**Four-gantry CNC plasma and flame cutter**

**Who needs it**
- Steel shops where several operators cut plate at once and floor space is short.
- They want four light cutting gantries on one pair of rails, each with its own controls. The same rails are also sold with one gantry.
- Low-cost product, 100 sets of four a year.

**Reach and speed**
- Cutting width 2,000 mm.
- One gantry alone covers 5,000 mm along the rails. With all four at work, each has 1,000 mm to itself.
- 8 m/min along and across, reached within 0.2 s. Torch lift 1.8 m/min.
- Torch, holder and lead weigh up to 4 kg.
- The customer's slat bed holds the plate's top 215 to 260 mm above the floor. The nozzle reaches the lowest plate, clears the highest by 40 mm, and follows warped plate.
- A torch that is knocked comes free undamaged, and the cut stops.

**What it connects to**
- Machine torch with 35 mm barrel and unbroken 11 mm lead.
- Propane at 1.5 bar and oxygen at 7 bar, hose connections to EN 560. Ready for a flame torch fitted later.
- 220 V single phase, at most 520 W per gantry.

**Site**
- Floor area 7.5 × 3.4 m; total mass up to 1,000 kg; each gantry up to 80 kg.
- Floor up to 3 mm high or low.
- Unheated hall, 0 to 40 °C, with sparks and grinding dust.
- The base must accept a heavier rail later, foot 114 mm wide, without welding on site.

**Safety and handling**
- Each operator has a stop button that cuts motion, arc and gas. Nothing restarts by itself.
- Whatever carries the moving lines, and the torch lead's entry, withstand 200 N.

## Design

## How long the rails must be

Two gantries side by side meet on their buffers at 440 mm between beams. Stops and carriage ends take another 656 mm of rail. Four bays of 1,000 mm therefore need 4 × 1,000 + 3 × 440 + 656 = 5,976 mm. A rack of 237 teeth at module 1.5 is 1,117 mm long. Five racks give 5,584 mm, which is too short; six give 6,701 mm. Each rail is two lengths of three racks.

Across, the lifter runs 2,030 mm between buffers, on rails 2,700 mm apart. The rest is room for the end covers and the lifter's hanging hoses. The right rail lies 50 mm further back than the left.

## Loads

With the lifter at the console end, that carriage carries 20 kg of console, 16 kg of beam, tray and chain and about 17 kg of lifter and torch: 53 kg, or 520 N. Reaching 133 mm/s in 0.2 s takes 0.67 m/s², so this end needs 53 × 0.67 = 36 N plus drag. Low mass and a straight path matter more than strength.

## Choices for a light, cheap gantry

| Question | Option | Result |
|---|---|---|
| Drive along the rails | One side only | 30 N of drag at the far end becomes 30 × 2,700 / 300 = 270 N on the near rollers; rejected |
| | One motor and a 20 mm cross shaft | 6.7 kg of shaft to save a 2 kg motor, plus bearings, and the shaft must be released to square the gantry; rejected |
| | **A motor at each end** | Chosen; squared by pushing both ends against the stops |
| Guidance | Profile rails | Need a machined seat 6.7 m long, and their carriages dislike grit; rejected |
| | **Hardened rods in an aluminium extrusion, grooved rollers** | Chosen; the die makes the seats |
| Beam | Steel tube, 60 × 120 × 4 | 28 kg as a bare tube, some 12 kg more than the aluminium section, so the gantry reaches 89 kg; rejected |
| | **Aluminium extrusion, 60 × 120** | Chosen; includes rod grooves, rack ledge and screw ports |
| Lift | Ball screw | Runs back under load, so it needs a brake; rejected |
| | **Trapezoidal screw, Tr12x3** | Chosen; 36 % efficient, so it holds itself |

Taken as a plain 60 × 108 × 4 box, the beam sags about 0.5 mm under 200 N at mid-span. In plasma cutting, torch height follows the arc voltage, so the cut does not depend on that sag.

## Aluminium rails, steel rods and a concrete floor

The 10 mm rods slide into undercut grooves with 0.4 mm of play, and the rollers seat them in a vee. From 20 °C down to 0 °C, a rail run shrinks 11.5e-6 × 6,701 × 20 = 1.5 mm more than its rods; the rods have 2.4 mm. The longer rod of each pair crosses the rail joint by 150 mm and keeps it in line. From 20 °C up to 40 °C each rail length grows 11.5e-6 × 3,351 × 20 = 0.8 mm more than the steel under it, but the joint's gap is 0.6 mm: which jacks let the rail slide has to be worked out.

A beam 30 K warmer than the floor grows 23e-6 × 2,580 × 30 = 1.8 mm. Its far foot slides 2 mm either way under shoulder screws and disc springs.

Fourteen jacks carry the rails. Each moves 6 mm up and 4 mm down with the rail in place, and its slotted head gives 5 mm either way sideways.

## Keeping the pinion in mesh

A 20-tooth pinion moves 94 mm per turn. Directly driven, a 200-step motor would move 0.47 mm per step; a 5:1 reducer makes that 0.09 mm, and the motor turns at only 424 rpm. Running force is 1 N m × 5 × 0.9 / 0.015 m = 300 N per motor, far above the need. The cross axis uses the same drive.

The motor plate pivots on the pitch line, so driving force does not swing it. The spring gives 113 N at 102 mm from the pivot, which is 113 × 102 / 48 = 240 N at the pinion. Teeth part with 600 × tan 20° = 218 N at peak. At the motor's full holding torque, 660 N, the margin is gone, so the adjusting screw must go one turn further in than drawn, which adds 34 N at the pinion.

## A head that finds the plate and survives a knock

The screw lifts with 0.2 × 2π × 0.36 / 0.003 = 150 N against about 60 N of slide and torch. The stroke is 120 mm. A plate on a miniature guide carries the torch holder and rises up to 8 mm when the nozzle touches; a switch halfway reports the plate.

Four magnets of 38 N pull three balls into hardened vees. They hold 2 × 38 × (14 + 42) = 4.26 N m; 4 kg hanging 32.5 mm out tips with 1.3 N m. A switch sees the holder leave, and a tether catches it.

## Pieces and processes

At 400 gantries a year, some 1,340 m of rail and 1,030 m of beam pay for extrusion dies. Press tools and castings do not pay, so most of the rest starts as sheet, plate, bar or tube.

| Pieces | Material | Process and what it asks |
|---|---|---|
| Floor beams, feet, seats | mild steel S235 | Sawn flats and tube, laser-cut foot plates, welded; straight cuts |
| Rails, crossbeams | aluminium 6063-T6 | Extruded; grooves and ports in the section |
| Guide rods, lift shafts | hardened shaft steel | Sawn; no cross holes |
| Racks, pinions | steel C45 | Teeth cut |
| Keeper plates | steel C45 | Laser, milled vees, hardened |
| Carriage plates, shelves, arms | aluminium 6061-T6 | Laser from 10 mm plate, reamed and tapped |
| Lift blocks, slides, torch holders | aluminium 6061-T6 | Sawn and milled |
| Jack studs, bushes, posts | free-cutting steel 11SMnPb30 | Turned from bar |
| Covers, side chassis | steel DC01, 1.5 mm | Laser, bent, powder coated; covers welded |
| Chain trays, gland plates | galvanised steel DX51D | Laser, bent |
| Electrical deck | aluminium 5052-H32 | Laser, bent |
| Gas pipes | brass C360 | Turned, soldered |
| Relay board | FR4 | Etched and soldered |

Rollers, geared steppers, lift motors, screw sets, controllers, supplies, valves, chains and torches are bought.

## Power, gas and the moving lines

Each gantry has its own inlet, a 350 W supply for the motors and a 100 W supply for controls. At 87 % efficiency they draw 450 / 0.87 = 517 W. The racks face opposite ways, so one X motor's leads are crossed.

The far motor's cable runs inside the beam. A drag chain behind it carries the cross motor cable, lifter cable, earth, two gas hoses and, behind a divider, the torch lead. Gas crosses the console in soldered pipes, so every hose joint lies outside. Three hoses for the flame torch end in self-closing couplings, shaped differently for each gas.

## Building and servicing it

Floor beams are spliced and anchored first, then jacks, rails and rods are fitted and levelled. Racks are set to pitch across each joint with a piece of rack. Carriages roll on, the beam with its lifter is bolted between them, and the drives are sprung into mesh. Chain, electrics and covers follow. The console hood's leads plug in through a hatch. Lowered, the torch holder lies below its cover, where the torch is changed.

## Check against the brief

| Target | Verdict |
|---|---|
| Width 2,000 mm | Met: switches trip at most 14 mm before each buffer, leaving 2,002 mm |
| 5,000 mm alone | Met: 6,045 mm between buffers, 6,018 mm between switches |
| 1,000 mm each | Met with 10 mm buffers: (6,045 − 3 × 440) / 4 = 1,181 mm, less 14 mm at the outer two; longer ones also meet the end stops, and may add up to 1,181 − 14 − 1,000 = 167 mm to each 440, to be checked once they are chosen |
| Speeds, 0.2 s | Met by calculation: 300 N against 36 N plus drag, and 600 rpm × 3 mm = 1.8 m/min of lift; chain drag to be tested |
| Plate 215 to 260 mm, 40 mm clear | Travel met: nozzle 192 to 312 mm above the floor; following warped plate to be tested |
| 4 kg; torch comes free | Load met; knocks from each side, and the stop of the cut, to be tested |
| Torch, gas and mains connections | Fits met: 35 mm clamp, 11 mm lead way, G3/8 left-hand and G1/4 right-hand unions, 250 V inlet; valves and couplings rated for 1.5 and 7 bar have to be specified; the flame torch itself is not included |
| 520 W | Not shown: 517 W needs supplies that reach 87 %; these have to be specified, and the draw measured |
| 7.5 × 3.4 m | Met: 6.75 × 3.05 m |
| 1,000 kg; 80 kg per gantry | Not shown: about 610 kg of base and rails and 4 × 77 kg make 918 kg, both within a tenth of their limits; to be weighed, with aluminium covers if a gantry is over |
| Floor ± 3 mm | Met: +6, −4 mm |
| 0 to 40 °C, dust | Room for rods and beam to expand met; rail joint to be worked out; heat in the console and dust to be tested |
| Heavier rail | Met only on packing 15 mm thick, with longer clip bolts, neither in the model yet: jack bosses stand 14 mm above the seats |
| Stop and restart | To be tested |
| 200 N | Chain tray not shown: about 118 MPa for a load on its centreline, but DX51D guarantees no yield strength, so S250GD has to be ordered; its brackets met at 200 × 129 / 240 = 108 MPa, against 235 MPa for S235; a load on one edge, the valve tray's mounting and the torch lead's entry to be tested |
| Low cost | Not costed: needs quotes for 100 sets, and a price limit from the buyer |

Weak spots still open, to be settled with the buyer:
- The four controllers are not linked, so only buffers keep neighbours apart: each needs a switch that sees the next.
- The steppers have no encoders, so a lost step goes unnoticed: closed-loop ones would report it.
- The rails have no bellows: to be added if dust wears them.
- Squareness depends on the operator: a home switch at each end would check it.

Not accepted either: a hand, an arm, a leg or a head between two gantries can be crushed, and so can a finger between two meeting buffers. When their buffers meet, the lifter covers are 26 mm apart and the consoles 60 mm, where an arm needs 120 mm and a leg 180 mm (ISO 13854). A set of four cannot be released until each gantry has pressure-sensitive edges, on its covers and at its buffers, that yield further than it runs on, and the buffers between neighbours are long enough to keep the covers' edges apart. For the leg alone they must add 180 − 60 = 120 mm, of the 167 mm that the bays can spare for buffers and their edges together. A head needs 300 mm, or 300 − 26 = 274 mm more between the lifters, which the bays cannot spare: only the edges can guard it. How far a gantry runs on once its drives are cut has to be measured; edges and buffers are then chosen by that, and the edges wired into the stop circuit. The model has neither yet: it has no such edges, and its buffers are still the 10 mm ones. Across, the lifter's cover stops 162 mm from the console's fan filter and from the far cover, too near for a leg or a head: it needs edges on both sides, even on a gantry sold alone.

design.py (build123d, millimetres) builds the pieces and their assembly, and ends with product, the parts list, where each made piece names the folder of its shop programs. Part 1 of 4:

FILE: design.py
"""Light gantry CNC plasma and flame cutter: four gantries on one pair of rails."""

import math
from collections import defaultdict
from functools import cache

from build123d import *


# ---------------------------------------------------------------- layout
SPAN = 2700  # between the rails' centres
RAIL_TOP = 400
STAGGER = 50  # the right rail and the far carriage lie so much further back
GANTRIES = [(430, 925, "Blue"), (1045, 1290, "Blue"), (1670, 1695, "Red"), (2345, 2175, "Red")]  # beam's y, lifter's x, colour

# ---------------------------------------------------------------- threads
PITCH = {3: 0.5, 4: 0.7, 5: 0.8, 6: 1, 8: 1.25, 10: 1.5, 12: 1.75, 16: 2}
CORE = {3: 2.5, 4: 3.3, 5: 4.2, 6: 5, 8: 6.8, 10: 8.5, 12: 10.2, 16: 14}
CLEAR = {3: 3.4, 4: 4.5, 5: 5.5, 6: 6.6, 8: 9, 10: 11, 12: 13.5, 16: 16.5, 20: 20.5}
HEXAGON = {4: 7, 6: 10, 8: 13, 10: 16, 12: 18, 16: 24, 20: 30}
COUNTERSINK = 2.24  # ISO 10642 head, in diameters
LEAD_IN = 0.5
EDGE_BREAK = 0.3  # on cut edges that a hand meets, where the piece is too large to tumble: carriage plates are chamfered, sheets and sawn ends are brushed by hand
# Screws of rollers, drives and lifter are set with medium thread locker

# ---------------------------------------------------------------- floor beams
FOOT_PLATE, ANCHOR_X = (320, 100, 10), 135
FOOT_W, FOOT_H, FOOT_WALL = 60, 100, 4
FLANGE_W, FLANGE_T, WEB_H, WEB_T = 200, 8, 160, 5
BASE_Y, BASE_L = 50, 3350  # two lengths a side
BASE_Z = FOOT_PLATE[2] + FOOT_H
WEB_Z = BASE_Z + FLANGE_T + WEB_H / 2
BASE_TOP = BASE_Z + 2 * FLANGE_T + WEB_H
COPE = 125  # the left beam's near end is cut back underneath
END_PLATE_H, END_PLATE_T = 70, 6
FISHPLATE, SPLICE_PITCH = (15, 160, 120), (100, 70)
WEB_EARTH_Y = 120  # from the splice
FEET_Y = ([960, 1910, 2860, 3810, 4760, 5710, 6660], [130, 900, 1750, 3400, 4530, 5170, 5650, 6560])
PADS_Y = ([280, 900, 1890, 2860, 3840, 4820, 5800, 6650], [110, 850, 1860, 2890, 3880, 4790, 5780, 6580])
BARE_PAD_Y = 105
PAD, CLIP, CLIP_X = (180, 90, 12), (30, 70, 15), 65  # seats for heavier rails; with these light ones the clips hold nothing

# ---------------------------------------------------------------- rack and pinion, module 1.5
MODULE, PRESSURE_ANGLE, BACKLASH = 1.5, 20, 0.12
TOOTH_PITCH = math.pi * MODULE
RACK_TEETH, RACK_W, RACK_H = 237, 15, 12
RACK_L = RACK_TEETH * TOOTH_PITCH
RACK_HOLE_Y = -8  # behind the pitch line
RACK_HOLE_PITCH = 340
RACK_SLOT, RACK_SLOT_LIP = (7.3, 7), 2  # in rails and crossbeams: ISO 4032 M4 nuts slide to the racks' holes, and a rail's rack slides until a piece of rack, laid over its joint, meshes
CUT_SHORT = 0.3  # off each end of the rails and their racks, so that no joint butts before its pitch is right
PINION_TEETH, PINION_W, HUB_D, HUB_L = 20, 12, 25, 10
PINION_R = MODULE * PINION_TEETH / 2
SHAFT_D, KEY_W, KEYWAY_TO = 14, 5, 9.3  # DIN 6885 key 5 x 5

# ---------------------------------------------------------------- rails and jacks
RAIL_W, RAIL_H, RAIL_WALL = 70, 50, 3
RAIL_L = 3 * RACK_L
RAIL_STEP = -10  # the rack's back
RAIL_PITCH_LINE = RAIL_STEP - RACK_W + MODULE
ROD_D, ROD_SUNK, ROD_PLAY = 10, 2.5, 0.4  # the rods slide into undercut grooves, and the rollers seat them in the grooves' vees
GROOVE_FLOOR = 5.3  # from the rod's axis
END_PLAY = 0.8  # at each end of a guide rod that is shut in, and between two in line: in the cold, rails and beams shrink more than their rods
RAIL_ROD_X, RAIL_ROD_Z = RAIL_W / 2 - ROD_SUNK, -21
ROD_KEEPERS = [(x, -30) for x in (-30, 30)]  # screw ports; flanged heads lap the rods' ends
SLOT_MOUTH, SLOT_W, SLOT_H, SLOT_LIP = 8.5, 13.5, 6, 3  # takes ISO 4017 M8 heads
STOP_X, STOP_Y = 8, 100
STOP_W, STOP_H = 16, 15  # a block under that screw meets the buffer's whole face
JACKS_Y = ([430, 1400, 2380, RAIL_L, 4330, 5310, 6290], [320, 1350, 2380, RAIL_L + STAGGER, 4360, 5330, 6120])
BOSS_D, BOSS_H, BOSS_BORE = 40, 26, 16.2
JACK_HEX_L, JACK_THREAD_L = 18, 34  # the stud slides in its boss without turning: its nut sets the fitted rail 4 down and 6 up
JACK_RELIEF = (13, 4)  # diameter and width, behind its thread: the nut runs right up to the hexagon
JACK_FLAT_X, JACK_FLAT_L, JACK_LOCK_Z, JACK_LOCK_L = 6.5, 22, 17, 60  # a bolt through the boss then locks it by a flat
JACK_HEAD, JACK_BOLT_Y, JACK_SHIFT = (60, 90, 8), 30, 5  # the rail is set sideways in slots
ROD_LAP = 150  # the rods reach so far across the rails' joint and keep it in line

# ---------------------------------------------------------------- gantry; from here on z counts from the rail top, y from the beam's middle
PLATE_T, PLATE_Z = 10, 2
PLATE_TOP = PLATE_Z + PLATE_T
CARRIAGE_L, CARRIAGE_W, WHEELBASE = 350, 212, 300
WHEEL_D, WHEEL_W, WHEEL_BORE, WHEEL_TO_ROD = 35, 16, 12, 20.65  # LFR5201-10
WHEEL_X = RAIL_ROD_X + WHEEL_TO_ROD
COLLAR_AF, COLLAR_L, JOURNAL_L, BUSH_BORE, ECCENTRIC = 17, 15, 15.5, 8.1, 0.8
SLIP = 0.02  # comes off a shaft that slips into its bore
BUFFER = 10  # diameter and length
CARRIAGE_TAIL, TAIL_W = 70, 30  # carries the rear buffer: two gantries meet on their buffers, with their covers 26 apart
X_BUFFERS_Y = (-CARRIAGE_L / 2, CARRIAGE_L / 2 + CARRIAGE_TAIL)
SWITCH_L, X_SWITCH_Y = 35, 80
X_SWITCHES_Y = (-X_SWITCH_Y, X_SWITCH_Y + CARRIAGE_TAIL)
X_END = STOP_Y + STOP_W / 2 + BUFFER
FLAG_PAST = 4  # at the stop, a limit switch is so far past the middle of its steel target
FLAG_Y = X_END + CARRIAGE_L / 2 - X_SWITCH_Y + FLAG_PAST

# crossbeam
BEAM_W, BEAM_H, BEAM_WALL, BEAM_X = 60, 120, 4, 60
BEAM_L = SPAN - 2 * BEAM_X
BEAM_TOP = PLATE_TOP + BEAM_H
BEAM_STEP = 3  # the rack's back
BEAM_PITCH_LINE = BEAM_STEP + RACK_W - MODULE
BEAM_ROD_Y, BEAM_ROD_Z = -15, (BEAM_TOP - ROD_D / 2, PLATE_TOP + ROD_SUNK)
PORTS = [(y, z) for y in (-19, 19) for z in (32, 100)]  # screw ports
PORT_BOSS, RACK_SLOT_RIB = 15, 14  # widths of the ribs that hold the ports and the rack's T-slot
Y_ENDS = (350, 2380)  # on the buffers; the cutting width of 2000 lies between the limit switches
Y_RACK_X, Y_RACK_TEETH = 125, 520
BRACKET_W, BRACKET_LEG, BRACKET_WALL = 80, 45, 5
SOLE, SOLE_HOLES = (55, 135, 6), [(x, y) for x in (-13, -42) for y in (-54, 54)]
GAUGE_FLOAT, SOLE_SLOT = 2, 8.3  # the far sole, greased and held down by disc springs, slides so far either way as the beam warms or the gauge strays
DUCT_D, DUCT_Z = 20, 68  # way of the far motor's cable

# sprung drive, about the pinion's axis; the rack lies toward -y, z counts from its top
REDUCER_D, REDUCER_L, ADAPTER_L, STEPPER_W, STEPPER_L = 60, 50, 20, 57, 80
PILOT_D, REDUCER_PCD, SHAFT_L = 40, 52, 32
SHOULDER_L, MOTOR_PLATE_T = 10.1, 9.9  # the plate is faced on both sides, to swing under ISO 7379 shoulders of 10 to 10.25
MOTOR_Z = PLATE_TOP + MOTOR_PLATE_T
MOTOR_PLUG = (36.5, 0, 135)
WINDOW_D = 64
PIVOT, KEEP_SCREW, SHOULDER_D, SWING = (-48, -PINION_R), (44, -19), 8, 2
FOLLOW = 1.5  # more slot, so that the spring can follow a rack that lies 0.8 further off
GUARD_L, GUARD_Y, GUARD_T, GUARD_POCKET, GUARD_REBATE = 90, (-11.5, 23.5), 15, (40, 13), (12, 2.5)
GUARD_SCREWS = [(-38, 11.5), (38, 11.5)]
SPRING_X, SPRING_Y, SPRING_Z = 54, -9, PLATE_TOP + 6  # the lock nut turns with the adjusting screw, its corners clear of the plate
SPRING_D, SPRING_WIRE, SPRING_COILS, SPRING_FREE, SPRING_FITTED = 10, 1.6, 7, 29, 22  # 239 N at the pinion; its teeth part with 218 N at stall
POST_Y, POST_D, POST_H, POST_SHANK, POST_SHANK_L, PRESS = 27, 14, 13, 10, 9, 0.04

# covers
SHEET = 1.5
COVER_HOLE = 5.5  # for M4, with room for the scatter of bending and welding
CONSOLE_X, CONSOLE_L = (-192, 108), 380
CONSOLE_FOOT, OVERHANG_Z, BROW_Z, CONSOLE_TOP, RIDGE_Y = 18, 180, 215, 355, -40
CONSOLE_SIDE = [(CONSOLE_L / 2, CONSOLE_FOOT), (CONSOLE_L / 2, CONSOLE_TOP), (RIDGE_Y, CONSOLE_TOP), (-CONSOLE_L / 2, BROW_Z), (-CONSOLE_L / 2, CONSOLE_FOOT)]
SLOPE = Pos(sum(CONSOLE_X) / 2, (RIDGE_Y - CONSOLE_L / 2) / 2, (BROW_Z + CONSOLE_TOP) / 2) * Rot(X=math.degrees(math.atan2(CONSOLE_TOP - BROW_Z, RIDGE_Y + CONSOLE_L / 2)))
FAR_X, FAR_L, FAR_TOP = (-90, 80), 380, 195
FAR_SIDE = [(FAR_L / 2, PLATE_TOP), (FAR_L / 2, FAR_TOP), (-FAR_L / 2, FAR_TOP), (-FAR_L / 2, PLATE_TOP)]
FAR_NOTCH = (126, 6)
LUG_Y, LUG_D = 160, 14
LIFTER_W, LIFTER_FRONT, LIFTER_BACK, LIFTER_FOOT, LIFTER_TOP = 136, -192, 222, -43, 372
LEG_BACK, SADDLE_Z = -37, 137
STEP_Y, STEP_Z = (72, 110), (210, 249)
LIFTER_SIDE = [(LIFTER_BACK, STEP_Z[1]), (LIFTER_BACK, LIFTER_TOP), (LIFTER_FRONT, LIFTER_TOP), (LIFTER_FRONT, LIFTER_FOOT)]
LIFTER_STEPS = [(STEP_Y[0], STEP_Z[0]), (STEP_Y[1], STEP_Z[0]), (STEP_Y[1], STEP_Z[1])]
VENT_AT, VENT_L, VENT_W, VENT_PITCH = (-24, 220), 84, 4, 13

# controller and height controller
BEZEL, CONTROLLER_BOX = (274, 172, 6), (244, 146, 45)
BEZEL_SCREWS = [(x, y, 0) for x in (-130, 130) for y in (-60, 60)]
SCREEN, SCREEN_AT = (154, 92), (-38, 22)
KEY, KEY_PITCH, KEYPAD_AT = (13, 11), (18, 16), (74, 3)
SIDE_KEYS_X, F_KEYS_AT, F_KEY_PITCH, USB_AT = 114, (-17, -53), 20, (-94, -62)
THC_W, THC_L, THC_H, THC_FOOT, THC_LEAN = 228, 165, 76, 4, 10
THC_AT, THC_SCREWS = (-48, -30), [(-90, 80, 0), (90, 80, 0)]
THC_FACE = Pos(0, 0, THC_FOOT) * Rot(X=90 - THC_LEAN)
THC_DISPLAYS, THC_DISPLAY = [(-68, 56), (-68, 29)], (36, 21)
THC_KNOBS = [(-22, 46), (6, 55), (35, 48), (6, 26)]
THC_RECESS, THC_RECESS_AT = (30, 22), (143, 36)
THC_GROMMET_Y = 168

# console interior
HATCH, HATCH_AT, HATCH_LID = (206, 102), (63, 274), (238, 122)  # every lead of the hood is plugged through it, once the hood is down
HATCH_SCREWS = [(HATCH_AT[0] + y, HATCH_AT[1] + z) for y in (-111, 111) for z in (-43, 43)]
FAN_AT, FAN_W, FAN_T, FAN_PITCH, FAN_FILTER = (120, HATCH_AT[1]), 80, 25, 71.5, (86, 10)
FAN_SCREWS = [(k * FAN_PITCH / 2, k * FAN_PITCH / 2) for k in (-1, 1)]
STOP_BUTTON_AT, STOP_CONTACT = (-140, 165), (30, 30, 36)  # on top of the console, at the operator's side
CHASSIS_SCREWS = [(-95, y) for y in (-150, -30, 85)]
CHASSIS_STAYS, SPACER_L = [(-175, y) for y in (-90, 74, 172)], 4  # its top flange is screwed to the deck
CHASSIS_FOOT_X = -87
INLETS = {"oxygen": (165, 42), "fuel": (120, 42), "mains": (50, 50), "arc": (50, 110), "switch": (50, 80), "reset": (12, 42)}
TORCH_INLET = (165, 115)
# The inlets take the union nuts of the customer's hoses, to EN 560: G3/8 left-hand for fuel gas, G1/4 right-hand for oxygen
FUEL_THREAD, OXYGEN_THREAD, NIPPLE = 16.66, 13.16, (40, 52)
# The gas crosses the console in silver-soldered pipes; every hose joint lies outside it
PIPE_D, PIPE_BORE, PIPE_L, PIPE_SOCKET, BULKHEAD_L = 10, 6, 238, 10, 14
BARB_D, BARB_L, BARB_NECK = 8.4, 20, (8, 14)  # its neck lies behind the bead, under the clip
PIPE_X = BULKHEAD_L - PIPE_SOCKET - CONSOLE_X[1]
GLAND_X, GLAND_FOOT_X, GLAND_Y, GLAND_TOP = CARRIAGE_W / 2, 85, (103, 184), 92
GLAND_SCREWS = [(93, 109), (93, 153)]
OUTLETS = {"fuel": INLETS["fuel"], "earth": (142, 42), "oxygen": INLETS["oxygen"], "motor": (120, 66), "lifter": (142, 66), "torch": (165, 66)}
GROMMETS = {"Lead grommet": (12, 6), "Pipe grommet": (14, PIPE_D), "Torch grommet": (16, 11)}  # hole and bore
OUTLET_GROMMETS = {"Lead grommet": ("motor", "earth"), "Pipe grommet": ("fuel", "oxygen", "lifter"), "Torch grommet": ("torch",)}
CHASSIS_EARTH, CHASSIS_BOND, HOOD_EARTH = (95, 60), (-116, 39), (80, 300)
DECK_X, DECK_FRONT, DECK_Z, DECK_T, DECK_LIP = -186, -110, OVERHANG_Z + SHEET + SPACER_L, 4, 28
DECK_TOP = DECK_Z + DECK_T
DECK_POSTS, DECK_POST_AF, DECK_POST_STUD = [(-76, -95), (94, -95), (-76, 75), (94, 95)], 13, 10
RELIEF = (4.6, 2)  # diameter and width, behind an M6 thread
DECK_HOLE, DECK_HOLE_D = (74, 55), 38
HOOD_SCREWS_X, HOOD_SCREWS_Y, HOOD_SCREW_Z = (-150, 60), (-80, 150), DECK_Z + 20
DRIVERS_AT, DRIVER, DRIVER_SCREW_Y = [(x, 5) for x in (-165, -125, -85)], (34, 118, 76), 56
MOTOR_SUPPLY, MOTOR_SUPPLY_AT = (215, 30, 115), (-75, 145)
LOGIC_SUPPLY, LOGIC_SUPPLY_AT = (129, 30, 97), (-118, 100)
SUPPLY_PITCH = {MOTOR_SUPPLY: 150, LOGIC_SUPPLY: 78}
CONTACTOR, CONTACTOR_AT = (45, 58, 57), (-24, 97)
FILTER, FILTER_AT, UNIT_SCREW_Y = (45, 58, 40), (32, 97), 24.5
EARTH_AT, LUG_R = (66, 165), 6.5  # a wire leaves its lug so far from the stud
BOARD, BOARD_AT, STANDOFF_L, PLUG_H = (110, 120, 1.6), (-8, 2), 12, 9
BOARD_HOLES = [(x, y) for x in (-50, 50) for y in (-55, 55)]
BOARD_PLUGS = {"lifter": (-14, 53), "arc": (29, 53), "height": (6, 39), "controller": (16, -39), "motion": (16, -53), "driver 1": (-48, -16), "driver 2": (-48, -34), "driver 3": (-30, -53),
               "supply": (-48, 38), "coil": (-48, 4), "fan": (48, 38), "stop": (48, 24), "reset": (48, 10), "limit 2": (48, -12), "limit 1": (48, -32)}

# Y carriage and lifter
BACK_Y = BEAM_ROD_Y - WHEEL_W / 2 - COLLAR_L  # rear face of the upright plate
FACE_Y = BACK_Y - PLATE_T
UPRIGHT_W, UPRIGHT_FOOT, UPRIGHT_SHOULDER, NECK_W = 120, -26, 244, 48
Y_WHEEL_X, Y_WHEEL_Z = 45, (BEAM_ROD_Z[0] + WHEEL_TO_ROD, BEAM_ROD_Z[1] - WHEEL_TO_ROD)
TONGUE_W, SHELF_SCREWS, TONGUE_SCREWS = 50, (-17, 0, 17), (-15, 15)
SHELF_W, SHELF_FRONT = 128, -1
VALVE_TRAY_T, VALVE_TRAY_LIP, VALVE_TRAY_SCREWS = 4, 30, (-38, 38)
SHELF_BACK = STEP_Y[0] - VALVE_TRAY_T
SHELF_MID = BEAM_TOP + PLATE_Z + PLATE_T / 2
TAIL_SCREW_Z = STEP_Z[1] + 18
ARM_L, ARM_W, ARM_Y, ARM_Z, Y_SWITCH_X = 110, 24, 16, -3, 34
Y_STOPS = [end + way * (ARM_L / 2 + BUFFER + STOP_W / 2) for end, way in zip(Y_ENDS, (-1, 1))]
Y_FLAGS = [end + way * (Y_SWITCH_X - FLAG_PAST) for end, way in zip(Y_ENDS, (-1, 1))]
STROKE, LEAD = 120, 3
LIFT_Y, LIFT_SHAFT_X, LIFT_SHAFT_D, SOCKET_DEPTH = -75, 42, 12, 9
BLOCK, BLOCK_SCREW_X, BLOCK_STOP_X, BLOCK_STOP_Y = (116, 45, 15), 32, 24, 8
LIFT_SWITCH_H = 7  # 1 under the head of the stop screw, on which the slide lands if it squeezes the buffer by 2
SLIDE = (116, 35, 60)
LIFT_FLOOR = 26
LIFT_GAP = SLIDE[2] + STROKE + 2 * BUFFER
SOCKET_PLAY = 0.25  # at each end of a lift shaft
LIFT_SHAFT_L = LIFT_GAP + 2 * (SOCKET_DEPTH - SOCKET_PLAY)
SLIDE_Z = LIFT_FLOOR + BUFFER + STROKE
BALL_BUSH_D, BALL_BUSH_L = 21, 57  # LM12LUU
BEARING_D, BEARING_W, BEARING_BORE, BEARING_RELIEF = 22, 7, 8, 17  # 608
NUT_D, NUT_FLANGE, NUT_SCREWS = 18, (34, 5), [(-9.5, -9.5), (9.5, 9.5)]
MOUNT_Z, MOUNT_SCREW_Y, LIFT_MOTOR_PILOT, LIFT_MOTOR_PCD = 272, -12, 22, 28
LIFT_MOTOR_D, LIFT_MOTOR_L, COUPLING_Z = 36, 80, 244
LEAD_CLIP_X, LEAD_CLIP_REACH, LOOP_Z = -44, 12, 360

# floating head: the keeper hangs on a pin by its weight, and rises on a guide when the nozzle meets the plate; z counts from the slide's middle
FLOAT = 8  # its switch opens half way
GUIDE_BLOCK, GUIDE_RAIL, GUIDE_H = (40, 60, 10.6), (24, 80, 8.5), 14  # MGW12H
GUIDE_SCREWS, KEEPER_SCREWS = [(x, z) for x in (-14, 14) for z in (-14, 14)], [(0, -20), (0, 20)]
GUIDE_COUNTERBORE = (6.5, 3)
FLOAT_PIN_X, FLOAT_PIN_D, FLOAT_PIN_L, FLOAT_PIN_SUNK = -26, 6, 32, 12
FLOAT_SWITCH, SWITCH_GAP = (27, 27), 1.5
KEEPER_W, KEEPER_T, KEEPER_DROP = 70, 6, 150  # lowered, the whole holder lies below the cover

# breakaway: magnets draw three balls into three hardened vees, and the faces stay apart; z counts from the holder's middle
HOLDER_W, HOLDER_T, HOLDER_H, HOLDER_GAP = 90, 10, 80, SWITCH_GAP
CLAMP_W, CLAMP_H, CLAMP_GAP, CLAMP_SCREW_X, CAP_T = 58, 30, 2, 23.5, 24
MAGNET_D, MAGNET_T, MAGNET_GAP, GLUE = 20, 5, 0.1, 0.1  # they are glued in while the holder sits on its balls, over a foil that leaves the gap
MAGNET_SUNK = MAGNET_T + MAGNET_GAP - HOLDER_GAP
MAGNETS = [(x, z) for x in (-17, 17) for z in (-18, 10)]  # 38 N each across the gap: they hold 4.2 N m, and 4 kg tip with 1.3
BALL_D, BALL_SUNK, BALLS = 8, 0.5, [(-36, -32), (36, -32), (0, 32)]
VEE_DEPTH, VEE_L = BALL_D / 2 ** 0.5 - BALL_SUNK - HOLDER_GAP, 4
CRASH_SWITCH, CRASH_SWITCH_L = (0, -11), 15  # as far from each pair of balls; the vees point at it
TETHER_X, TETHER_Z, TETHER_BOW = -27, (30, 90), 45
TORCH_D, TORCH_L, TORCH_OUT, TORCH_TIP = 35, 280, 31, -88
SLIDE_FRONT, SLIDE_MID = LIFT_Y - SLIDE[1] / 2, SLIDE_Z + SLIDE[2] / 2
KEEPER_Y = SLIDE_FRONT - GUIDE_H - KEEPER_T
TORCH_Y = KEEPER_Y - HOLDER_GAP - TORCH_OUT

# valve tray
VALVE_EARTH = (24, 144)
JUNCTION_Y, JUNCTION_SCREW_X, JUNCTION_H = 89, 52, 18
VALVE_X, VALVE_SCREW_Y, VALVE_Z = -17, 30, STEP_Z[1] + VALVE_TRAY_T

# drag chain, tray and hoses
CHAIN_Y, CHAIN_PITCH, CHAIN_LINKS, CHAIN_R = 162, 62, 22, 90
CHAIN_H, CHAIN_W, CHAIN_INSIDE = 40, 75, (25, 57)
CHAIN_START, CHAIN_END, CHAIN_SCREW_Y = 1420, 86, 18  # first pin on the tray, last pin from the lifter's middle
CHEEK_T, CHEEK_PLAY, CHAIN_PIN_D, CHAIN_FLOOR, CHAIN_POST = 3.6, 0.3, 12, 2.5, 21
CHAIN_OUTSIDE = CHAIN_INSIDE[1] / 2 + 2 * CHEEK_T + CHEEK_PLAY
CHAIN_FOLD, CHAIN_SAG = 42, 2  # degrees that a link folds, and gives the other way
CHAIN_TAB = 32  # from an end pin to its screws
RISER, RISER_WALL = (20, 76, 40), 4
TRAY_L, TRAY_W, TRAY_H, TRAY_Z = 1180, 86, 24, -2  # two lengths
TRAY_HOLES = (21, TRAY_L - 21)
TRAY_X = CHAIN_START - CHAIN_TAB - TRAY_HOLES[1]
TRAY_BRACKETS = [TRAY_X + k * TRAY_L + x for k in (0, 1) for x in TRAY_HOLES]
TRAY_BRACKET_W, TRAY_BRACKET_T, TRAY_SCREWS_Z = 40, 6, (48, 78)
TRAY_EARTH = (60, -32)
CHAIN_LOW, CHAIN_HIGH = TRAY_Z + CHAIN_H / 2, VALVE_Z + RISER[2] + CHAIN_H / 2
LANES = {"motor": -25, "earth": -25, "lifter": -17.5, "fuel": -6.5, "oxygen": 7.5, "torch": 22.5}  # across the chain
STACKED, DIVIDER_Y = {"earth": 7}, 15.5  # the earth wire lies on the motor cable; a divider keeps the torch lead apart
LANE_D = {"motor": 6, "earth": 5, "lifter": 8, "fuel": 13, "oxygen": 13, "torch": 11}
CABLE_BEND = 3.3  # radius, in diameters
HOSE_D, HOSE_BORE, HOSES_Y = LANE_D["fuel"], 8, (139, 153, 167)
HOSE_Z, HOSE_RISE, TIES_AT = 340, 25, (0.38, 0.78)
COUPLER_L = 28  # the hoses end in couplings that stay shut until the flame torch's own hoses, with their flashback arrestors, are plugged in
COUPLER_DEPTH, OXYGEN_MOUTH_D, FUEL_MOUTH_FLATS = 12, 9, 8.4  # round for oxygen, hexagonal for fuel gas: neither takes the other's plug
HOSE_ARCH, HOSE_FALL, HOSE_SWEEP = (45, 160), 205, (300, -12)  # radius and degrees over the top, straight run, last curve

SHOW_SPREAD, SHOW_WIDTH, SHOW_LENGTH, SHOW_STEPS = 650, 360, 600, 30

UP, DOWN, LEFT, RIGHT, FRONT, REAR = (0, 0, 1), (0, 0, -1), (-1, 0, 0), (1, 0, 0), (0, -1, 0), (0, 1, 0)
ON = (Align.CENTER, Align.CENTER, Align.MIN)
CUT = Mode.SUBTRACT
BOTH = (-1, 1)


# ================================================================ features
def facing(point, way=UP):
    """A place at the point, with its z along the way."""
    return Plane(point, x_dir=REAR if way[0] else RIGHT, z_dir=way).location


def block(xs, ys, zs, mode=Mode.ADD):
    with Locations((sum(xs) / 2, sum(ys) / 2, sum(zs) / 2)):
        Box(*(abs(b - a) for a, b in (xs, ys, zs)), mode=mode)


def about(size, middle=0):
    return middle - size / 2, middle + size / 2


def rounds(points, way, d, length, mode=Mode.ADD):
    with Locations(*(facing(p, way) for p in points)):
        Cylinder(d / 2, length, align=ON, mode=mode)


def disc(d, z0, z1, mode=Mode.ADD):
    rounds([(0, 0, z0)], UP, d, z1 - z0, mode)


def hexagon(flats, z0, z1, mode=Mode.ADD):
    with BuildSketch(Plane.XY.offset(z0)) as s:
        RegularPolygon(flats / 2, 6, major_radius=False)
    extrude(s.sketch, z1 - z0, mode=mode)


def drill(points, way, d, depth):
    rounds(points, way, d, depth, CUT)


def tap_blind(points, way, d, depth):
    """A thread of that depth, in a hole that goes three pitches further."""
    drill(points, way, d, depth)
    drill(points, way, CORE[d], depth + 3 * PITCH[d])


def countersink(points, way, across):
    with Locations(*(facing(p, way) for p in points)):
        Cone(across / 2, 0, across / 2, align=ON, mode=CUT)


def level(points, z):
    return [(x, y, z) for x, y in points]


def bolt_circle(d):
    return [(x * d / 8 ** 0.5, y * d / 8 ** 0.5) for x in BOTH for y in BOTH]


def rack_holes(teeth):
    count = int(teeth * TOOTH_PITCH // RACK_HOLE_PITCH) + 1
    return [teeth * TOOTH_PITCH / 2 + (k - (count - 1) / 2) * RACK_HOLE_PITCH for k in range(count)]


def inside(path, t):
    """The path moved t to its left."""
    ways = [(Vector(b) - Vector(a)).normalized() for a, b in zip(path, path[1:])]
    left = [Vector(-w.Y, w.X) for w in ways]
    return [tuple(Vector(p) + (m + n) * (t / (1 + m.dot(n))))[:2] for p, m, n in zip(path, left[:1] + left, left + left[-1:])]


def bent_section(plane, path, t):
    """Section of a sheet that lies left of the path, bent at an inside radius of one thickness."""
    other = inside(path, t)
    with BuildSketch(plane) as s:
        Polygon(*path, *other[::-1], align=None)
        for a, b, c, twin in zip(path, path[1:], path[2:], other[1:]):
            turns_left = (Vector(b) - Vector(a)).cross(Vector(c) - Vector(b)).Z > 0
            for corner, radius in zip((b, twin), (2 * t, t) if turns_left else (t, 2 * t)):
                fillet(s.vertices().sort_by_distance((*corner, 0))[0], radius)
    return s.sketch


def break_edges(sheet, size, thickness=SHEET):
    """Both sides of each cut, but not the mouths of round holes. Size 0 leaves the sheet as the laser cuts it."""
    normals = defaultdict(list)
    for face in sheet.faces():
        for edge in face.edges():
            if not edge.is_closed and abs(edge.length - thickness) > 0.01:
                normals[edge].append(face.normal_at(edge @ 0.5))
    if size:
        chamfer([edge for edge, (a, b) in normals.items() if abs(a.dot(b)) < 0.1], size)


def break_ends(bar):
    """Both sawn ends of a bar that lies along y."""
    chamfer([edge for face in bar.faces() if abs(face.normal_at().Y) > 0.1 for edge in face.edges() if not edge.is_closed], EDGE_BREAK)


def cheek_outline(side, more=()):
    """What closes the end of a wrap, inside its bends."""
    corners = inside(side, SHEET)
    with BuildSketch(Plane.YZ) as s:
        Polygon(*corners, *more, align=None)
        fillet([s.vertices().sort_by_distance((*c, 0))[0] for c in corners[1:-1]], SHEET)
    return s.sketch


def drive_seat(at):
    """Window and holes for one sprung drive in a carriage plate."""
    on_top = lambda *points: [(at * Pos(x, y, PLATE_TOP)).position for x, y in points]
    drill(on_top((0, 0)), DOWN, WINDOW_D, PLATE_T)
    drill(on_top(PIVOT, KEEP_SCREW), DOWN, 6, PLATE_T)
    drill(on_top(*GUARD_SCREWS), DOWN, 4, PLATE_T)
    drill(on_top((SPRING_X, POST_Y)), DOWN, POST_SHANK, PLATE_T)


LEFT_DRIVE = Pos(RAIL_PITCH_LINE - PINION_R, 0, 0) * Rot(Z=90)
FAR_DRIVE = Pos(PINION_R - RAIL_PITCH_LINE, -STAGGER, 0) * Rot(Z=-90)
CROSS_DRIVE = Pos(0, BEAM_PITCH_LINE + PINION_R, 0)


# ================================================================ base
def make_foot_plate(edge_break=EDGE_BREAK):
    with BuildPart() as p:
        Box(*FOOT_PLATE, align=ON)
        fillet(p.edges().filter_by(Axis.Z), 3)
        drill([(x * ANCHOR_X, 0, 0) for x in BOTH], UP, CLEAR[12], FOOT_PLATE[2])
        break_edges(p.part, edge_break, FOOT_PLATE[2])
    return p.part


def box_tube(plane, width, height, wall, length):
    with BuildSketch(plane) as s:
        with Locations((0, height / 2)):
            Rectangle(width, height)
            Rectangle(width - 2 * wall, height - 2 * wall, mode=CUT)
    extrude(s.sketch, length / 2, both=True)


def make_foot_tube():
    with BuildPart() as p:
        box_tube(Plane.YZ, FOOT_W, FOOT_H, FOOT_WALL, FLANGE_W)
    return p.part


def make_flange(start=0):
    with BuildPart() as p:
        block(about(FLANGE_W), (start, BASE_L), (0, FLANGE_T))
        break_ends(p.part)
    return p.part


def make_short_flange():
    return make_flange(COPE)


def make_web(cope=0):
    """From the splice at y = 0 toward -y."""
    with BuildPart() as p:
        with BuildSketch(Plane.YZ):
            Polygon((0, -WEB_H / 2), (0, WEB_H / 2), (-BASE_L, WEB_H / 2), (cope - BASE_L, -WEB_H / 2), align=None)
        extrude(amount=WEB_T / 2, both=True)
        break_ends(p.part)
        drill([(WEB_T / 2, -SPLICE_PITCH[0] / 2, z) for z in about(SPLICE_PITCH[1])], LEFT, CLEAR[12], WEB_T)
        drill([(WEB_T / 2, -WEB_EARTH_Y, 0)], LEFT, CLEAR[4], WEB_T)
    return p.part


def make_coped_web():
    return make_web(COPE)


def make_end_plate():
    with BuildPart() as p:
        block(about(FLANGE_W), (-END_PLATE_T, 0), (-END_PLATE_H, 0))
    return p.part


def make_fishplate():
    with BuildPart() as p:
        Box(*FISHPLATE)
        drill([(FISHPLATE[0] / 2, y, z) for y in about(SPLICE_PITCH[0]) for z in about(SPLICE_PITCH[1])], LEFT, 12, FISHPLATE[0])
    return p.part


def make_seat_pad():
    with BuildPart() as p:
        Box(*PAD, align=ON)
        drill([(x * CLIP_X, 0, 0) for x in BOTH], UP, 10, PAD[2])
    return p.part


def make_seat_clip():
    with BuildPart() as p:
        Box(*CLIP, align=ON)
        disc(CLEAR[10], 0, CLIP[2], CUT)
    return p.part


def make_jack_boss():
    with BuildPart() as p:
        disc(BOSS_D, 0, BOSS_H)
        disc(BOSS_BORE, 0, BOSS_H, CUT)
        drill([(BOSS_D / 2, 0, JACK_LOCK_Z)], LEFT, 10, BOSS_D / 2)
    return p.part


def make_jack_stud():
    with BuildPart() as p:
        disc(16, -JACK_THREAD_L, -JACK_RELIEF[1])
        disc(JACK_RELIEF[0], -JACK_RELIEF[1], 0)
        chamfer(p.edges().sort_by(Axis.Z)[0], 1.5)
        block((JACK_FLAT_X, 8), about(16), (-JACK_THREAD_L, JACK_FLAT_L - JACK_THREAD_L), CUT)
        hexagon(HEXAGON[16], 0, JACK_HEX_L)
        tap_blind([(0, 0, JACK_HEX_L)], DOWN, 8, 14)
    return p.part


def make_jack_head():
    with BuildPart() as p:
        Box(*JACK_HEAD, align=ON)
        fillet(p.edges().filter_by(Axis.Z), 3)
        with BuildSketch():
            with Locations(*[(0, y * JACK_BOLT_Y) for y in BOTH]):
                SlotCenterToCenter(2 * JACK_SHIFT, CLEAR[8])
            Circle(CLEAR[8] / 2)
        extrude(amount=JACK_HEAD[2], mode=CUT)
        countersink([(0, 0, JACK_HEAD[2])], DOWN, 8 * COUNTERSINK)
    return p.part


def rod_groove():
    """About the seated rod's axis, open toward +x: a vee of 90 degrees that runs into a wider round."""
    r, out = (ROD_D + ROD_PLAY) / 2, ROD_PLAY / 2 ** 0.5
    land, floor = r / 2 ** 0.5, ROD_D / 2 ** 0.5 - GROOVE_FLOOR
    with BuildSketch() as s:
        with BuildLine():
            vee = Polyline((out - land, land), (-GROOVE_FLOOR, floor), (-GROOVE_FLOOR, -floor), (out - land, -land))
            ThreePointArc(vee @ 1, (out + r, 0), vee @ 0)
        make_face()
    return s.sketch


def rack_slot(x, ledge):
    """The T-slot under a rack's screws."""
    with Locations((x, ledge - RACK_SLOT_LIP)):
        Rectangle(CLEAR[4], 2 * RACK_SLOT_LIP, mode=CUT)
        Rectangle(*RACK_SLOT, align=(Align.CENTER, Align.MAX), mode=CUT)


def rail_section():
    """Top at 0, with the rack's step toward -x."""
    half, room = RAIL_W / 2, RAIL_W / 2 - RAIL_WALL
    floor, rib, groove = RAIL_WALL - RAIL_H, RAIL_ROD_X - GROOVE_FLOOR - RAIL_WALL, rod_groove()
    with BuildSketch() as void:
        Polygon((room, -3), (17, -3), (14, -8), (RAIL_STEP + 3, -8), (RAIL_STEP + 3, -23), (-rib, -23), (-rib, -32), (-room, -36), (-room, floor), (-10, floor),
                (-10, floor + 9), (10, floor + 9), (10, floor), (room, floor), (room, -36), (rib, -32), (rib, -16), (room, -11), align=None)
        fillet(void.vertices(), 1)
    with BuildSketch() as s:
        Polygon((half, 0), (RAIL_STEP, 0), (RAIL_STEP, -RACK_H), (-half, -RACK_H), (-half, -RAIL_H), (half, -RAIL_H), align=None)
        fillet([v for v in s.vertices() if abs(v.X) == half], 1)
        add(void.sketch, mode=CUT)
        with Locations((0, RAIL_ROD_Z)), PolarLocations(RAIL_ROD_X, 2):
            add(groove, mode=CUT)
        with Locations(*ROD_KEEPERS):
            Circle(CORE[5] / 2, mode=CUT)
        with Locations((0, -RAIL_H)):
            Rectangle(SLOT_MOUTH, 2 * SLOT_LIP, mode=CUT)
        with Locations((0, SLOT_LIP + SLOT_H / 2 - RAIL_H)):
            Rectangle(SLOT_W, SLOT_H, mode=CUT)
        rack_slot(RAIL_PITCH_LINE - RACK_HOLE_Y, -RACK_H)
    return s.sketch


def make_rail():
    with BuildPart() as p:
        extrude(Plane.XZ * rail_section(), RAIL_L / 2 - CUT_SHORT, both=True)
        break_ends(p.part)
        drill([(STOP_X, y * (RAIL_L / 2 - STOP_Y), 0) for y in BOTH], DOWN, 6, 9)
        for y in BOTH:
            drill([(x, y * (RAIL_L / 2 - CUT_SHORT), z) for x, z in ROD_KEEPERS], (0, -y, 0), 5, 12)
        flags = [(STOP_X, y * (RAIL_L / 2 - FLAG_Y), 0) for y in BOTH]
        drill(flags, DOWN, 5, 9)
        countersink(flags, DOWN, 5 * COUNTERSINK)
    return p.part


def ground_rod(d, length):
    with BuildPart() as p:
        disc(d, 0, length)
    return p.part


def guide_rod(length):
    with BuildPart() as p:
        disc(ROD_D, 0, length)
        chamfer(p.edges().filter_by(GeomType.CIRCLE), LEAD_IN)
    return p.part


def make_long_rail_rod():
    return guide_rod(RAIL_L + ROD_LAP - CUT_SHORT - 1.5 * END_PLAY)


def make_short_rail_rod():
    return guide_rod(RAIL_L - ROD_LAP - CUT_SHORT - 1.5 * END_PLAY)


def make_stop_block():
    with BuildPart() as p:
        Box(STOP_W, STOP_W, STOP_H, align=ON)
        disc(CLEAR[6], 0, STOP_H, CUT)
        countersink([(0, 0, STOP_H)], DOWN, 6 * COUNTERSINK)
    return p.part


def make_rail_rack(count=RACK_TEETH):
    """Along x, pitch line on y = 0, top at z = 0; each end lies just short of the middle of a gap."""
    flank = math.tan(math.radians(PRESSURE_ANGLE))
    root, tip = TOOTH_PITCH / 4 + 1.25 * MODULE * flank, TOOTH_PITCH / 4 - MODULE * flank
    tooth = [(root, -1.25 * MODULE), (tip, MODULE), (-tip, MODULE), (-root, -1.25 * MODULE)]
    teeth = [((k - 0.5) * TOOTH_PITCH + x, y) for k in range(count, 0, -1) for x, y in tooth]
    start, end = CUT_SHORT, count * TOOTH_PITCH - CUT_SHORT
    with BuildPart() as p:
        with BuildSketch():
            Polygon((start, -1.25 * MODULE), (start, MODULE - RACK_W), (end, MODULE - RACK_W), (end, -1.25 * MODULE), *teeth, align=None)
        extrude(amount=-RACK_H)
        holes = [(x, RACK_HOLE_Y, 0) for x in rack_holes(count)]
        drill(holes, DOWN, CLEAR[4], RACK_H)
        countersink(holes, DOWN, 4 * COUNTERSINK)
    return p.part


def make_beam_rack():
    return make_rail_rack(Y_RACK_TEETH)


# ================================================================ crossbeam and end carriages
def beam_section():
    half, shoulder, ledge = BEAM_W / 2, BEAM_ROD_Z[0] + ROD_SUNK, BEAM_TOP - RACK_H
    room, groove = half - BEAM_WALL, rod_groove()
    (port_y, port_z), slot_y = PORTS[-1], BEAM_PITCH_LINE + RACK_HOLE_Y
    (slot_front, slot_back), boss_y, boss_top = about(RACK_SLOT_RIB, slot_y), port_y - PORT_BOSS / 2, port_z + PORT_BOSS / 2
    with BuildSketch() as void:
        Polygon((-room, PLATE_TOP + 10), (-6, PLATE_TOP + 10), (-3, PLATE_TOP + 8), (room, PLATE_TOP + 8), (room, port_z), (boss_y, port_z), (boss_y, boss_top),
                (slot_front, boss_top), (slot_front, ledge - 7), (-6, ledge - 2), (-room, ledge - 2), align=None)
        Polygon((slot_back, boss_top), (room, boss_top), (room, ledge - BEAM_WALL), (slot_back, ledge - BEAM_WALL), align=None)
        with Locations(*[(math.copysign(room, y), z) for y, z in PORTS]):
            SlotCenterToCenter(2 * (room - port_y), PORT_BOSS, mode=CUT)
        with Locations(*[(room, z) for z in TRAY_SCREWS_Z]):
            RectangleRounded(6, 10, 1, mode=CUT)
        fillet([v for v in void.vertices() if abs(v.X) > room - 0.1 or (v.X > 0 and v.Y > port_z + 1)], 1)
    with BuildSketch() as s:
        Polygon((-half, PLATE_TOP), (half, PLATE_TOP), (half, ledge), (BEAM_STEP, ledge), (BEAM_STEP, BEAM_TOP), (-2, BEAM_TOP), (-2, shoulder), (-half, shoulder), align=None)
        fillet([v for v in s.vertices() if abs(v.X) == half], 2)
        add(void.sketch, mode=CUT)
        with Locations(*[Pos(BEAM_ROD_Y, z) * Rot(Z=turn) for z, turn in zip(BEAM_ROD_Z, (90, -90))]):
            add(groove, mode=CUT)
        with Locations(*PORTS):
            Circle(CORE[8] / 2, mode=CUT)
        rack_slot(slot_y, ledge)
        with Locations((-half, PLATE_TOP + 54)):  # sunken field of the front face
            Rectangle(2, 84, mode=CUT)
        with Locations((-half, BEAM_TOP - 13)):  # line along its top band
            Circle(1, mode=CUT)
    return s.sketch


def make_crossbeam():
    with BuildPart() as p:
        extrude(Plane.YZ * beam_section(), BEAM_L)
        drill([(0, y, z) for y, z in PORTS], RIGHT, 8, 20)
        drill([(BEAM_L, y, z) for y, z in PORTS], LEFT, 8, 20)
        drill([(x - BEAM_X, BEAM_W / 2, z) for x in TRAY_BRACKETS for z in TRAY_SCREWS_Z], FRONT, 5, BEAM_WALL + 4)
        drill([(x - BEAM_X, ARM_Y, PLATE_TOP) for x in Y_STOPS], UP, 6, 12)
        flags = [(x - BEAM_X, ARM_Y, PLATE_TOP) for x in Y_FLAGS]
        drill(flags, UP, 5, 9)
        countersink(flags, UP, 5 * COUNTERSINK)
    return p.part


def make_top_rod():
    """Shut in between the beam brackets."""
    return guide_rod(BEAM_L - 2 * END_PLAY)


def make_bottom_rod():
    """Shut in between the console plate and the far sole."""
    return guide_rod(SPAN - BEAM_X - CARRIAGE_W / 2 - 2 * END_PLAY)


def make_beam_bracket():
    """A channel whose back lies on the beam's end, at x = 0."""
    heights = (PLATE_TOP + SOLE[2], BEAM_TOP)
    with BuildPart() as p:
        block((-BRACKET_LEG, 0), about(BRACKET_W), heights)
        block((-BRACKET_LEG, -BRACKET_WALL), about(BRACKET_W - 2 * BRACKET_WALL), heights, CUT)
        drill([(0, y, z) for y, z in PORTS], LEFT, CLEAR[8], BRACKET_WALL)
        drill([(0, 0, DUCT_Z)], LEFT, DUCT_D, BRACKET_WALL)
    return p.part


def make_bracket_sole():
    with BuildPart() as p:
        block((-SOLE[0], 0), about(SOLE[1]), (0, SOLE[2]))
        fillet(p.edges().filter_by(Axis.Z), 3)
        with BuildSketch():
            with Locations(*SOLE_HOLES):
                SlotCenterToCenter(2 * GAUGE_FLOAT, SOLE_SLOT)
        extrude(amount=SOLE[2], mode=CUT)
    return p.part


def carriage_blank(xs, inward, drive):
    """A carriage plate with the holes for its drive, guard, rollers and buffers."""
    with BuildSketch(Plane.XY.offset(PLATE_Z)) as s:
        with Locations((sum(xs) / 2, 0)):
            Rectangle(xs[1] - xs[0], CARRIAGE_L)
        with Locations((inward * STOP_X, CARRIAGE_L / 2)):
            Rectangle(TAIL_W, 2 * CARRIAGE_TAIL)
        fillet(s.vertices(), 5)
    extrude(s.sketch, PLATE_T)
    drive_seat(drive)
    drill([(x * WHEEL_X, y, PLATE_TOP) for x in BOTH for y in about(WHEELBASE)], DOWN, 8, PLATE_T)
    for y, way in zip(X_BUFFERS_Y, (REAR, FRONT)):
        tap_blind([(inward * STOP_X, y, PLATE_Z + PLATE_T / 2)], way, 4, 10)


def break_rim(plate, size):
    """A chamfer round the outline, above and below. Size 0 leaves the plate as the laser cuts it."""
    if size:
        levels = plate.faces().filter_by(Axis.Z).sort_by(Axis.Z)
        chamfer(levels[0].outer_wire().edges() + levels[-1].outer_wire().edges(), size)


def make_console_plate(edge_break=EDGE_BREAK):
    with BuildPart() as p:
        carriage_blank(about(CARRIAGE_W), 1, LEFT_DRIVE)
        break_rim(p.part, edge_break)
        drill([(BEAM_X + x, y, PLATE_TOP) for x, y in SOLE_HOLES], DOWN, 8, PLATE_T)
        drill([(STOP_X, y, PLATE_TOP) for y in X_SWITCHES_Y], DOWN, 8, PLATE_T)
        drill(level(DECK_POSTS, PLATE_TOP), DOWN, 6, PLATE_T)
        drill(level(CHASSIS_SCREWS + GLAND_SCREWS, PLATE_TOP), DOWN, 4, PLATE_T)
    return p.part


def make_far_plate(edge_break=EDGE_BREAK):
    edges = (FAR_X[0] + SHEET, FAR_X[1] - SHEET)
    with BuildPart() as p:
        carriage_blank(edges, -1, FAR_DRIVE)
        with BuildSketch():  # room for the beam's bottom rod
            with Locations((edges[0], BEAM_ROD_Y - STAGGER)):
                RectangleRounded(2 * (GAUGE_FLOAT + 1 - BEAM_X - edges[0]), ROD_D + 4, 2)
        extrude(amount=PLATE_TOP, mode=CUT)
        break_rim(p.part, edge_break)
        drill([(-BEAM_X - x, y - STAGGER, PLATE_TOP) for x, y in SOLE_HOLES], DOWN, 6, PLATE_T)
        for x, way in zip(edges, (RIGHT, LEFT)):
            tap_blind([(x, y * LUG_Y, PLATE_Z + PLATE_T / 2) for y in BOTH], way, 4, 10)
    return p.part


def make_axle_bush(throw=0):
    """The collar stands on the plate, the roller on the collar."""
    with BuildPart() as p:
        hexagon(COLLAR_AF, 0, COLLAR_L)
        disc(WHEEL_BORE - SLIP, COLLAR_L, COLLAR_L + JOURNAL_L)
        chamfer(p.edges().sort_by(Axis.Z)[-1], LEAD_IN)
        drill([(throw, 0, 0)], UP, BUSH_BORE, COLLAR_L + JOURNAL_L)
    return p.part


def make_eccentric_bush():
    return make_axle_bush(ECCENTRIC)


# ================================================================ sprung drive
def make_motor_plate(thickness=MOTOR_PLATE_T):
    lift = (KEEP_SCREW[0] - PIVOT[0]) * math.sin(math.radians(SWING))
    half, nose = WINDOW_D / 2, SPRING_X + 7
    with BuildPart() as p:
        with BuildSketch() as s:
            Polygon((-nose, -half), (nose, -half), (nose, SPRING_Y), (half + 4, SPRING_Y), (half + 4, half), (-half - 4, half), (-nose, -4), align=None)
            fillet(s.vertices(), 2)
            with Locations((KEEP_SCREW[0], KEEP_SCREW[1] + (FOLLOW - lift) / 2)):
                SlotOverall(SHOULDER_D + lift + FOLLOW + 0.2, SHOULDER_D + 0.6, rotation=90, mode=CUT)
        extrude(amount=thickness)
        disc(PILOT_D, 0, thickness, CUT)  # pilot of a 60 mm planetary reducer
        drill(level(bolt_circle(REDUCER_PCD), 0), UP, CLEAR[5], thickness)
        drill([(*PIVOT, 0)], UP, SHOULDER_D, thickness)
    return p.part

def tooth_gap():
    """The room between two involute teeth; a tooth stands on +x."""
    alpha = math.radians(PRESSURE_ANGLE)
    base, root, tip = PINION_R * math.cos(alpha), PINION_R - 1.25 * MODULE, PINION_R + 1.2 * MODULE
    involute = lambda a: math.tan(a) - a
    half = lambda r: (TOOTH_PITCH / 2 + BACKLASH) / (2 * PINION_R) - involute(alpha) + involute(math.acos(min(base / r, 1)))
    point = lambda r, side: (r * math.cos(math.pi / PINION_TEETH + side * half(r)), r * math.sin(math.pi / PINION_TEETH + side * half(r)))
    with BuildSketch() as s:
        with BuildLine():
            for side in BOTH:
                ThreePointArc(point(base, side), point(PINION_R + MODULE / 4, side), point(tip, side))
            Polyline(point(base, -1), point(root, -1), point(root, 1), point(base, 1))
            Line(point(tip, -1), point(tip, 1))
        make_face()
    return s.sketch


def make_pinion():
    gap = tooth_gap()
    with BuildPart() as p:
        with BuildSketch():
            Circle(PINION_R + MODULE)
            with PolarLocations(0, PINION_TEETH):
                add(gap, mode=CUT)
        extrude(amount=PINION_W)
        disc(HUB_D, PINION_W, PINION_W + HUB_L)
        chamfer(p.edges().sort_by(Axis.Z)[-1], LEAD_IN)
        disc(SHAFT_D, 0, PINION_W + HUB_L, CUT)
        block((0, KEYWAY_TO), about(KEY_W), (0, PINION_W + HUB_L), CUT)
        drill([(0, HUB_D / 2, PINION_W + HUB_L / 2)], FRONT, 5, HUB_D / 2)
    return p.part


def make_pinion_guard():
    """Under a carriage plate; it keeps fingers and slag out of the mesh. z = 0 is its top."""
    with BuildPart() as p:
        block(about(GUARD_L), GUARD_Y, (-GUARD_T, 0))
        disc(GUARD_POCKET[0], -GUARD_POCKET[1], 0, CUT)
        block(about(GUARD_L), (GUARD_Y[0], GUARD_Y[0] + GUARD_REBATE[0]), (-GUARD_T, GUARD_REBATE[1] - GUARD_T), CUT)
        drill(level(GUARD_SCREWS, -GUARD_T), UP, CLEAR[4], GUARD_T)
        countersink(level(GUARD_SCREWS, -GUARD_T), UP, 4 * COUNTERSINK)
    return p.part


def make_spring_post():
    with BuildPart() as p:
        disc(POST_D, 0, POST_H)
        disc(POST_SHANK + PRESS, -POST_SHANK_L, 0)
        chamfer(p.edges().sort_by(Axis.Z)[0], LEAD_IN)
        drill([(0, POST_D / 2, SPRING_Z - PLATE_TOP)], FRONT, 6, POST_D)
    return p.part


def sleeve(outside, bore, length):
    with BuildPart() as p:
        disc(outside, 0, length)
        disc(bore, 0, length, CUT)
    return p.part


def make_mesh_spring():
    return sleeve(SPRING_D, SPRING_D - 2 * SPRING_WIRE, SPRING_FITTED)


# ================================================================ Y carriage and lifter
def make_upright_plate():
    with BuildPart() as p:
        block(about(UPRIGHT_W), (-PLATE_T, 0), (UPRIGHT_FOOT, UPRIGHT_SHOULDER))
        block(about(NECK_W), (-PLATE_T, 0), (UPRIGHT_SHOULDER, MOUNT_Z))
        fillet(p.edges().filter_by(Axis.Y), 3)
        drill([(x * Y_WHEEL_X, 0, z) for x in BOTH for z in Y_WHEEL_Z], FRONT, 8, PLATE_T)
        drill([(x, 0, SHELF_MID) for x in SHELF_SCREWS] + [(x, 0, ARM_Z + PLATE_T / 2) for x in TONGUE_SCREWS], FRONT, CLEAR[5], PLATE_T)
        drill([(x * BLOCK_SCREW_X, 0, z) for x in BOTH for z in about(LIFT_GAP + BLOCK[2], LIFT_FLOOR + LIFT_GAP / 2)], FRONT, CLEAR[5], PLATE_T)
        tap_blind([(x, -PLATE_T / 2, MOUNT_Z) for x in TONGUE_SCREWS], DOWN, 5, 12)
    return p.part


def make_drive_shelf():
    """The end of its tongue is milled: it seats on the upright plate, and sets the pinion square to the rack."""
    with BuildPart() as p:
        block(about(SHELF_W), (SHELF_FRONT, SHELF_BACK), (PLATE_Z, PLATE_TOP))
        block(about(TONGUE_W), (BACK_Y, SHELF_FRONT), (PLATE_Z, PLATE_TOP))
        fillet(p.edges().filter_by(Axis.Z), 3)
        drive_seat(CROSS_DRIVE)
        block(about(WINDOW_D / 2), (SHELF_BACK - 10, SHELF_BACK), (PLATE_Z, PLATE_TOP), CUT)  # the window is open to the rear
        tap_blind([(x, BACK_Y, PLATE_Z + PLATE_T / 2) for x in SHELF_SCREWS], REAR, 5, 12)
        tap_blind([(x, SHELF_BACK, PLATE_Z + PLATE_T / 2) for x in VALVE_TRAY_SCREWS], FRONT, 5, 12)
    return p.part


def make_stop_arm():
    with BuildPart() as p:
        block(about(ARM_L), about(ARM_W, ARM_Y), (0, PLATE_T))
        block(about(TONGUE_W), (BACK_Y, ARM_Y), (0, PLATE_T))
        fillet(p.edges().filter_by(Axis.Z), 3)
        tap_blind([(x, BACK_Y, PLATE_T / 2) for x in TONGUE_SCREWS], REAR, 5, 12)
        for x in BOTH:
            tap_blind([(x * ARM_L / 2, ARM_Y, PLATE_T / 2)], (-x, 0, 0), 4, 10)
            drill([(x * Y_SWITCH_X, ARM_Y, 0)], UP, 8, PLATE_T)
    return p.part


def make_end_block():
    """About the lead screw; z = 0 is the face toward the slide."""
    back = FACE_Y - LIFT_Y
    sockets = [(x * LIFT_SHAFT_X, 0, 0) for x in BOTH]
    with BuildPart() as p:
        block(about(BLOCK[0]), (back - BLOCK[1], back), (-BLOCK[2], 0))
        disc(BEARING_D - SLIP, -BEARING_W, 0, CUT)  # N7 seat of a 608 bearing
        disc(BEARING_RELIEF, -BLOCK[2], 0, CUT)
        drill(sockets, DOWN, LIFT_SHAFT_D, SOCKET_DEPTH)
        chamfer(p.edges().filter_by(GeomType.CIRCLE).group_by(Axis.Z)[-1], LEAD_IN)
        drill([(BLOCK_STOP_X, 0, 0), (-BLOCK_STOP_X, -BLOCK_STOP_Y, 0)], DOWN, 8, BLOCK[2])
        drill([(-BLOCK_STOP_X, BLOCK_STOP_Y, 0)], DOWN, 4, BLOCK[2])
        tap_blind([(x * BLOCK_SCREW_X, back, -BLOCK[2] / 2) for x in BOTH], FRONT, 5, 12)
    return p.part


def make_lift_shaft():
    return ground_rod(LIFT_SHAFT_D, LIFT_SHAFT_L)


def make_lift_slide():
    with BuildPart() as p:
        Box(*SLIDE, align=ON)
        drill([(x * LIFT_SHAFT_X, 0, 0) for x in BOTH], UP, BALL_BUSH_D, SLIDE[2])  # seats of LM12LUU bushes
        disc(NUT_D, 0, SLIDE[2], CUT)
        chamfer(p.edges().filter_by(GeomType.CIRCLE).group_by(Axis.Z)[-1], LEAD_IN)
        for x in BOTH:
            drill([(x * SLIDE[0] / 2, 0, SLIDE[2] / 2)], (-x, 0, 0), 5, 8)
        tap_blind(level(NUT_SCREWS, SLIDE[2]), DOWN, 4, 10)
        screws = [(x, SLIDE[1] / 2, SLIDE[2] / 2 + z) for x, z in GUIDE_SCREWS]
        drill(screws, FRONT, CLEAR[3], SLIDE[1])
        drill(screws, FRONT, *GUIDE_COUNTERBORE)
        drill([(FLOAT_PIN_X, SLIDE[1] / 2, SLIDE[2] / 2)], FRONT, FLOAT_PIN_D - SLIP, SLIDE[1])
    return p.part


def make_motor_mount():
    reach = LIFTER_W / 2 - SHEET
    with BuildPart() as p:
        block(about(NECK_W), (LIFT_Y - NECK_W / 2, MOUNT_SCREW_Y), (0, PLATE_T))
        block((-reach, reach), about(18, MOUNT_SCREW_Y), (0, PLATE_T))
        fillet(p.edges().filter_by(Axis.Z), 3)
        drill([(0, LIFT_Y, 0)], UP, LIFT_MOTOR_PILOT, PLATE_T)
        drill([(x, LIFT_Y + y, 0) for x, y in bolt_circle(LIFT_MOTOR_PCD)], UP, CLEAR[3], PLATE_T)
        drill([(x, BACK_Y - PLATE_T / 2, 0) for x in TONGUE_SCREWS], UP, CLEAR[5], PLATE_T)
        drill([(LEAD_CLIP_X + LEAD_CLIP_REACH, MOUNT_SCREW_Y, 0)], UP, 4, PLATE_T)
        for x in BOTH:
            tap_blind([(x * reach, MOUNT_SCREW_Y, PLATE_T / 2)], (-x, 0, 0), 4, 10)
    return p.part


def vee_seat():
    """What a 90 degree cutter takes away along x, below z = 0."""
    with BuildPart() as p:
        with BuildSketch(Plane.YZ):
            Polygon((-VEE_DEPTH, 0), (0, -VEE_DEPTH), (VEE_DEPTH, 0), align=None)
        extrude(amount=VEE_L / 2, both=True)
        with BuildSketch(Plane.YZ.offset(VEE_L / 2)):
            Polygon((-VEE_DEPTH, 0), (0, -VEE_DEPTH), (0, 0), align=None)
        revolve(axis=Axis((VEE_L / 2, 0, 0), UP), revolution_arc=180)
        mirror(about=Plane.YZ)
    return p.part


def vee_places():
    return [Pos(x, z) * Rot(Z=math.degrees(math.atan2(z - CRASH_SWITCH[1], x - CRASH_SWITCH[0]))) for x, z in BALLS]
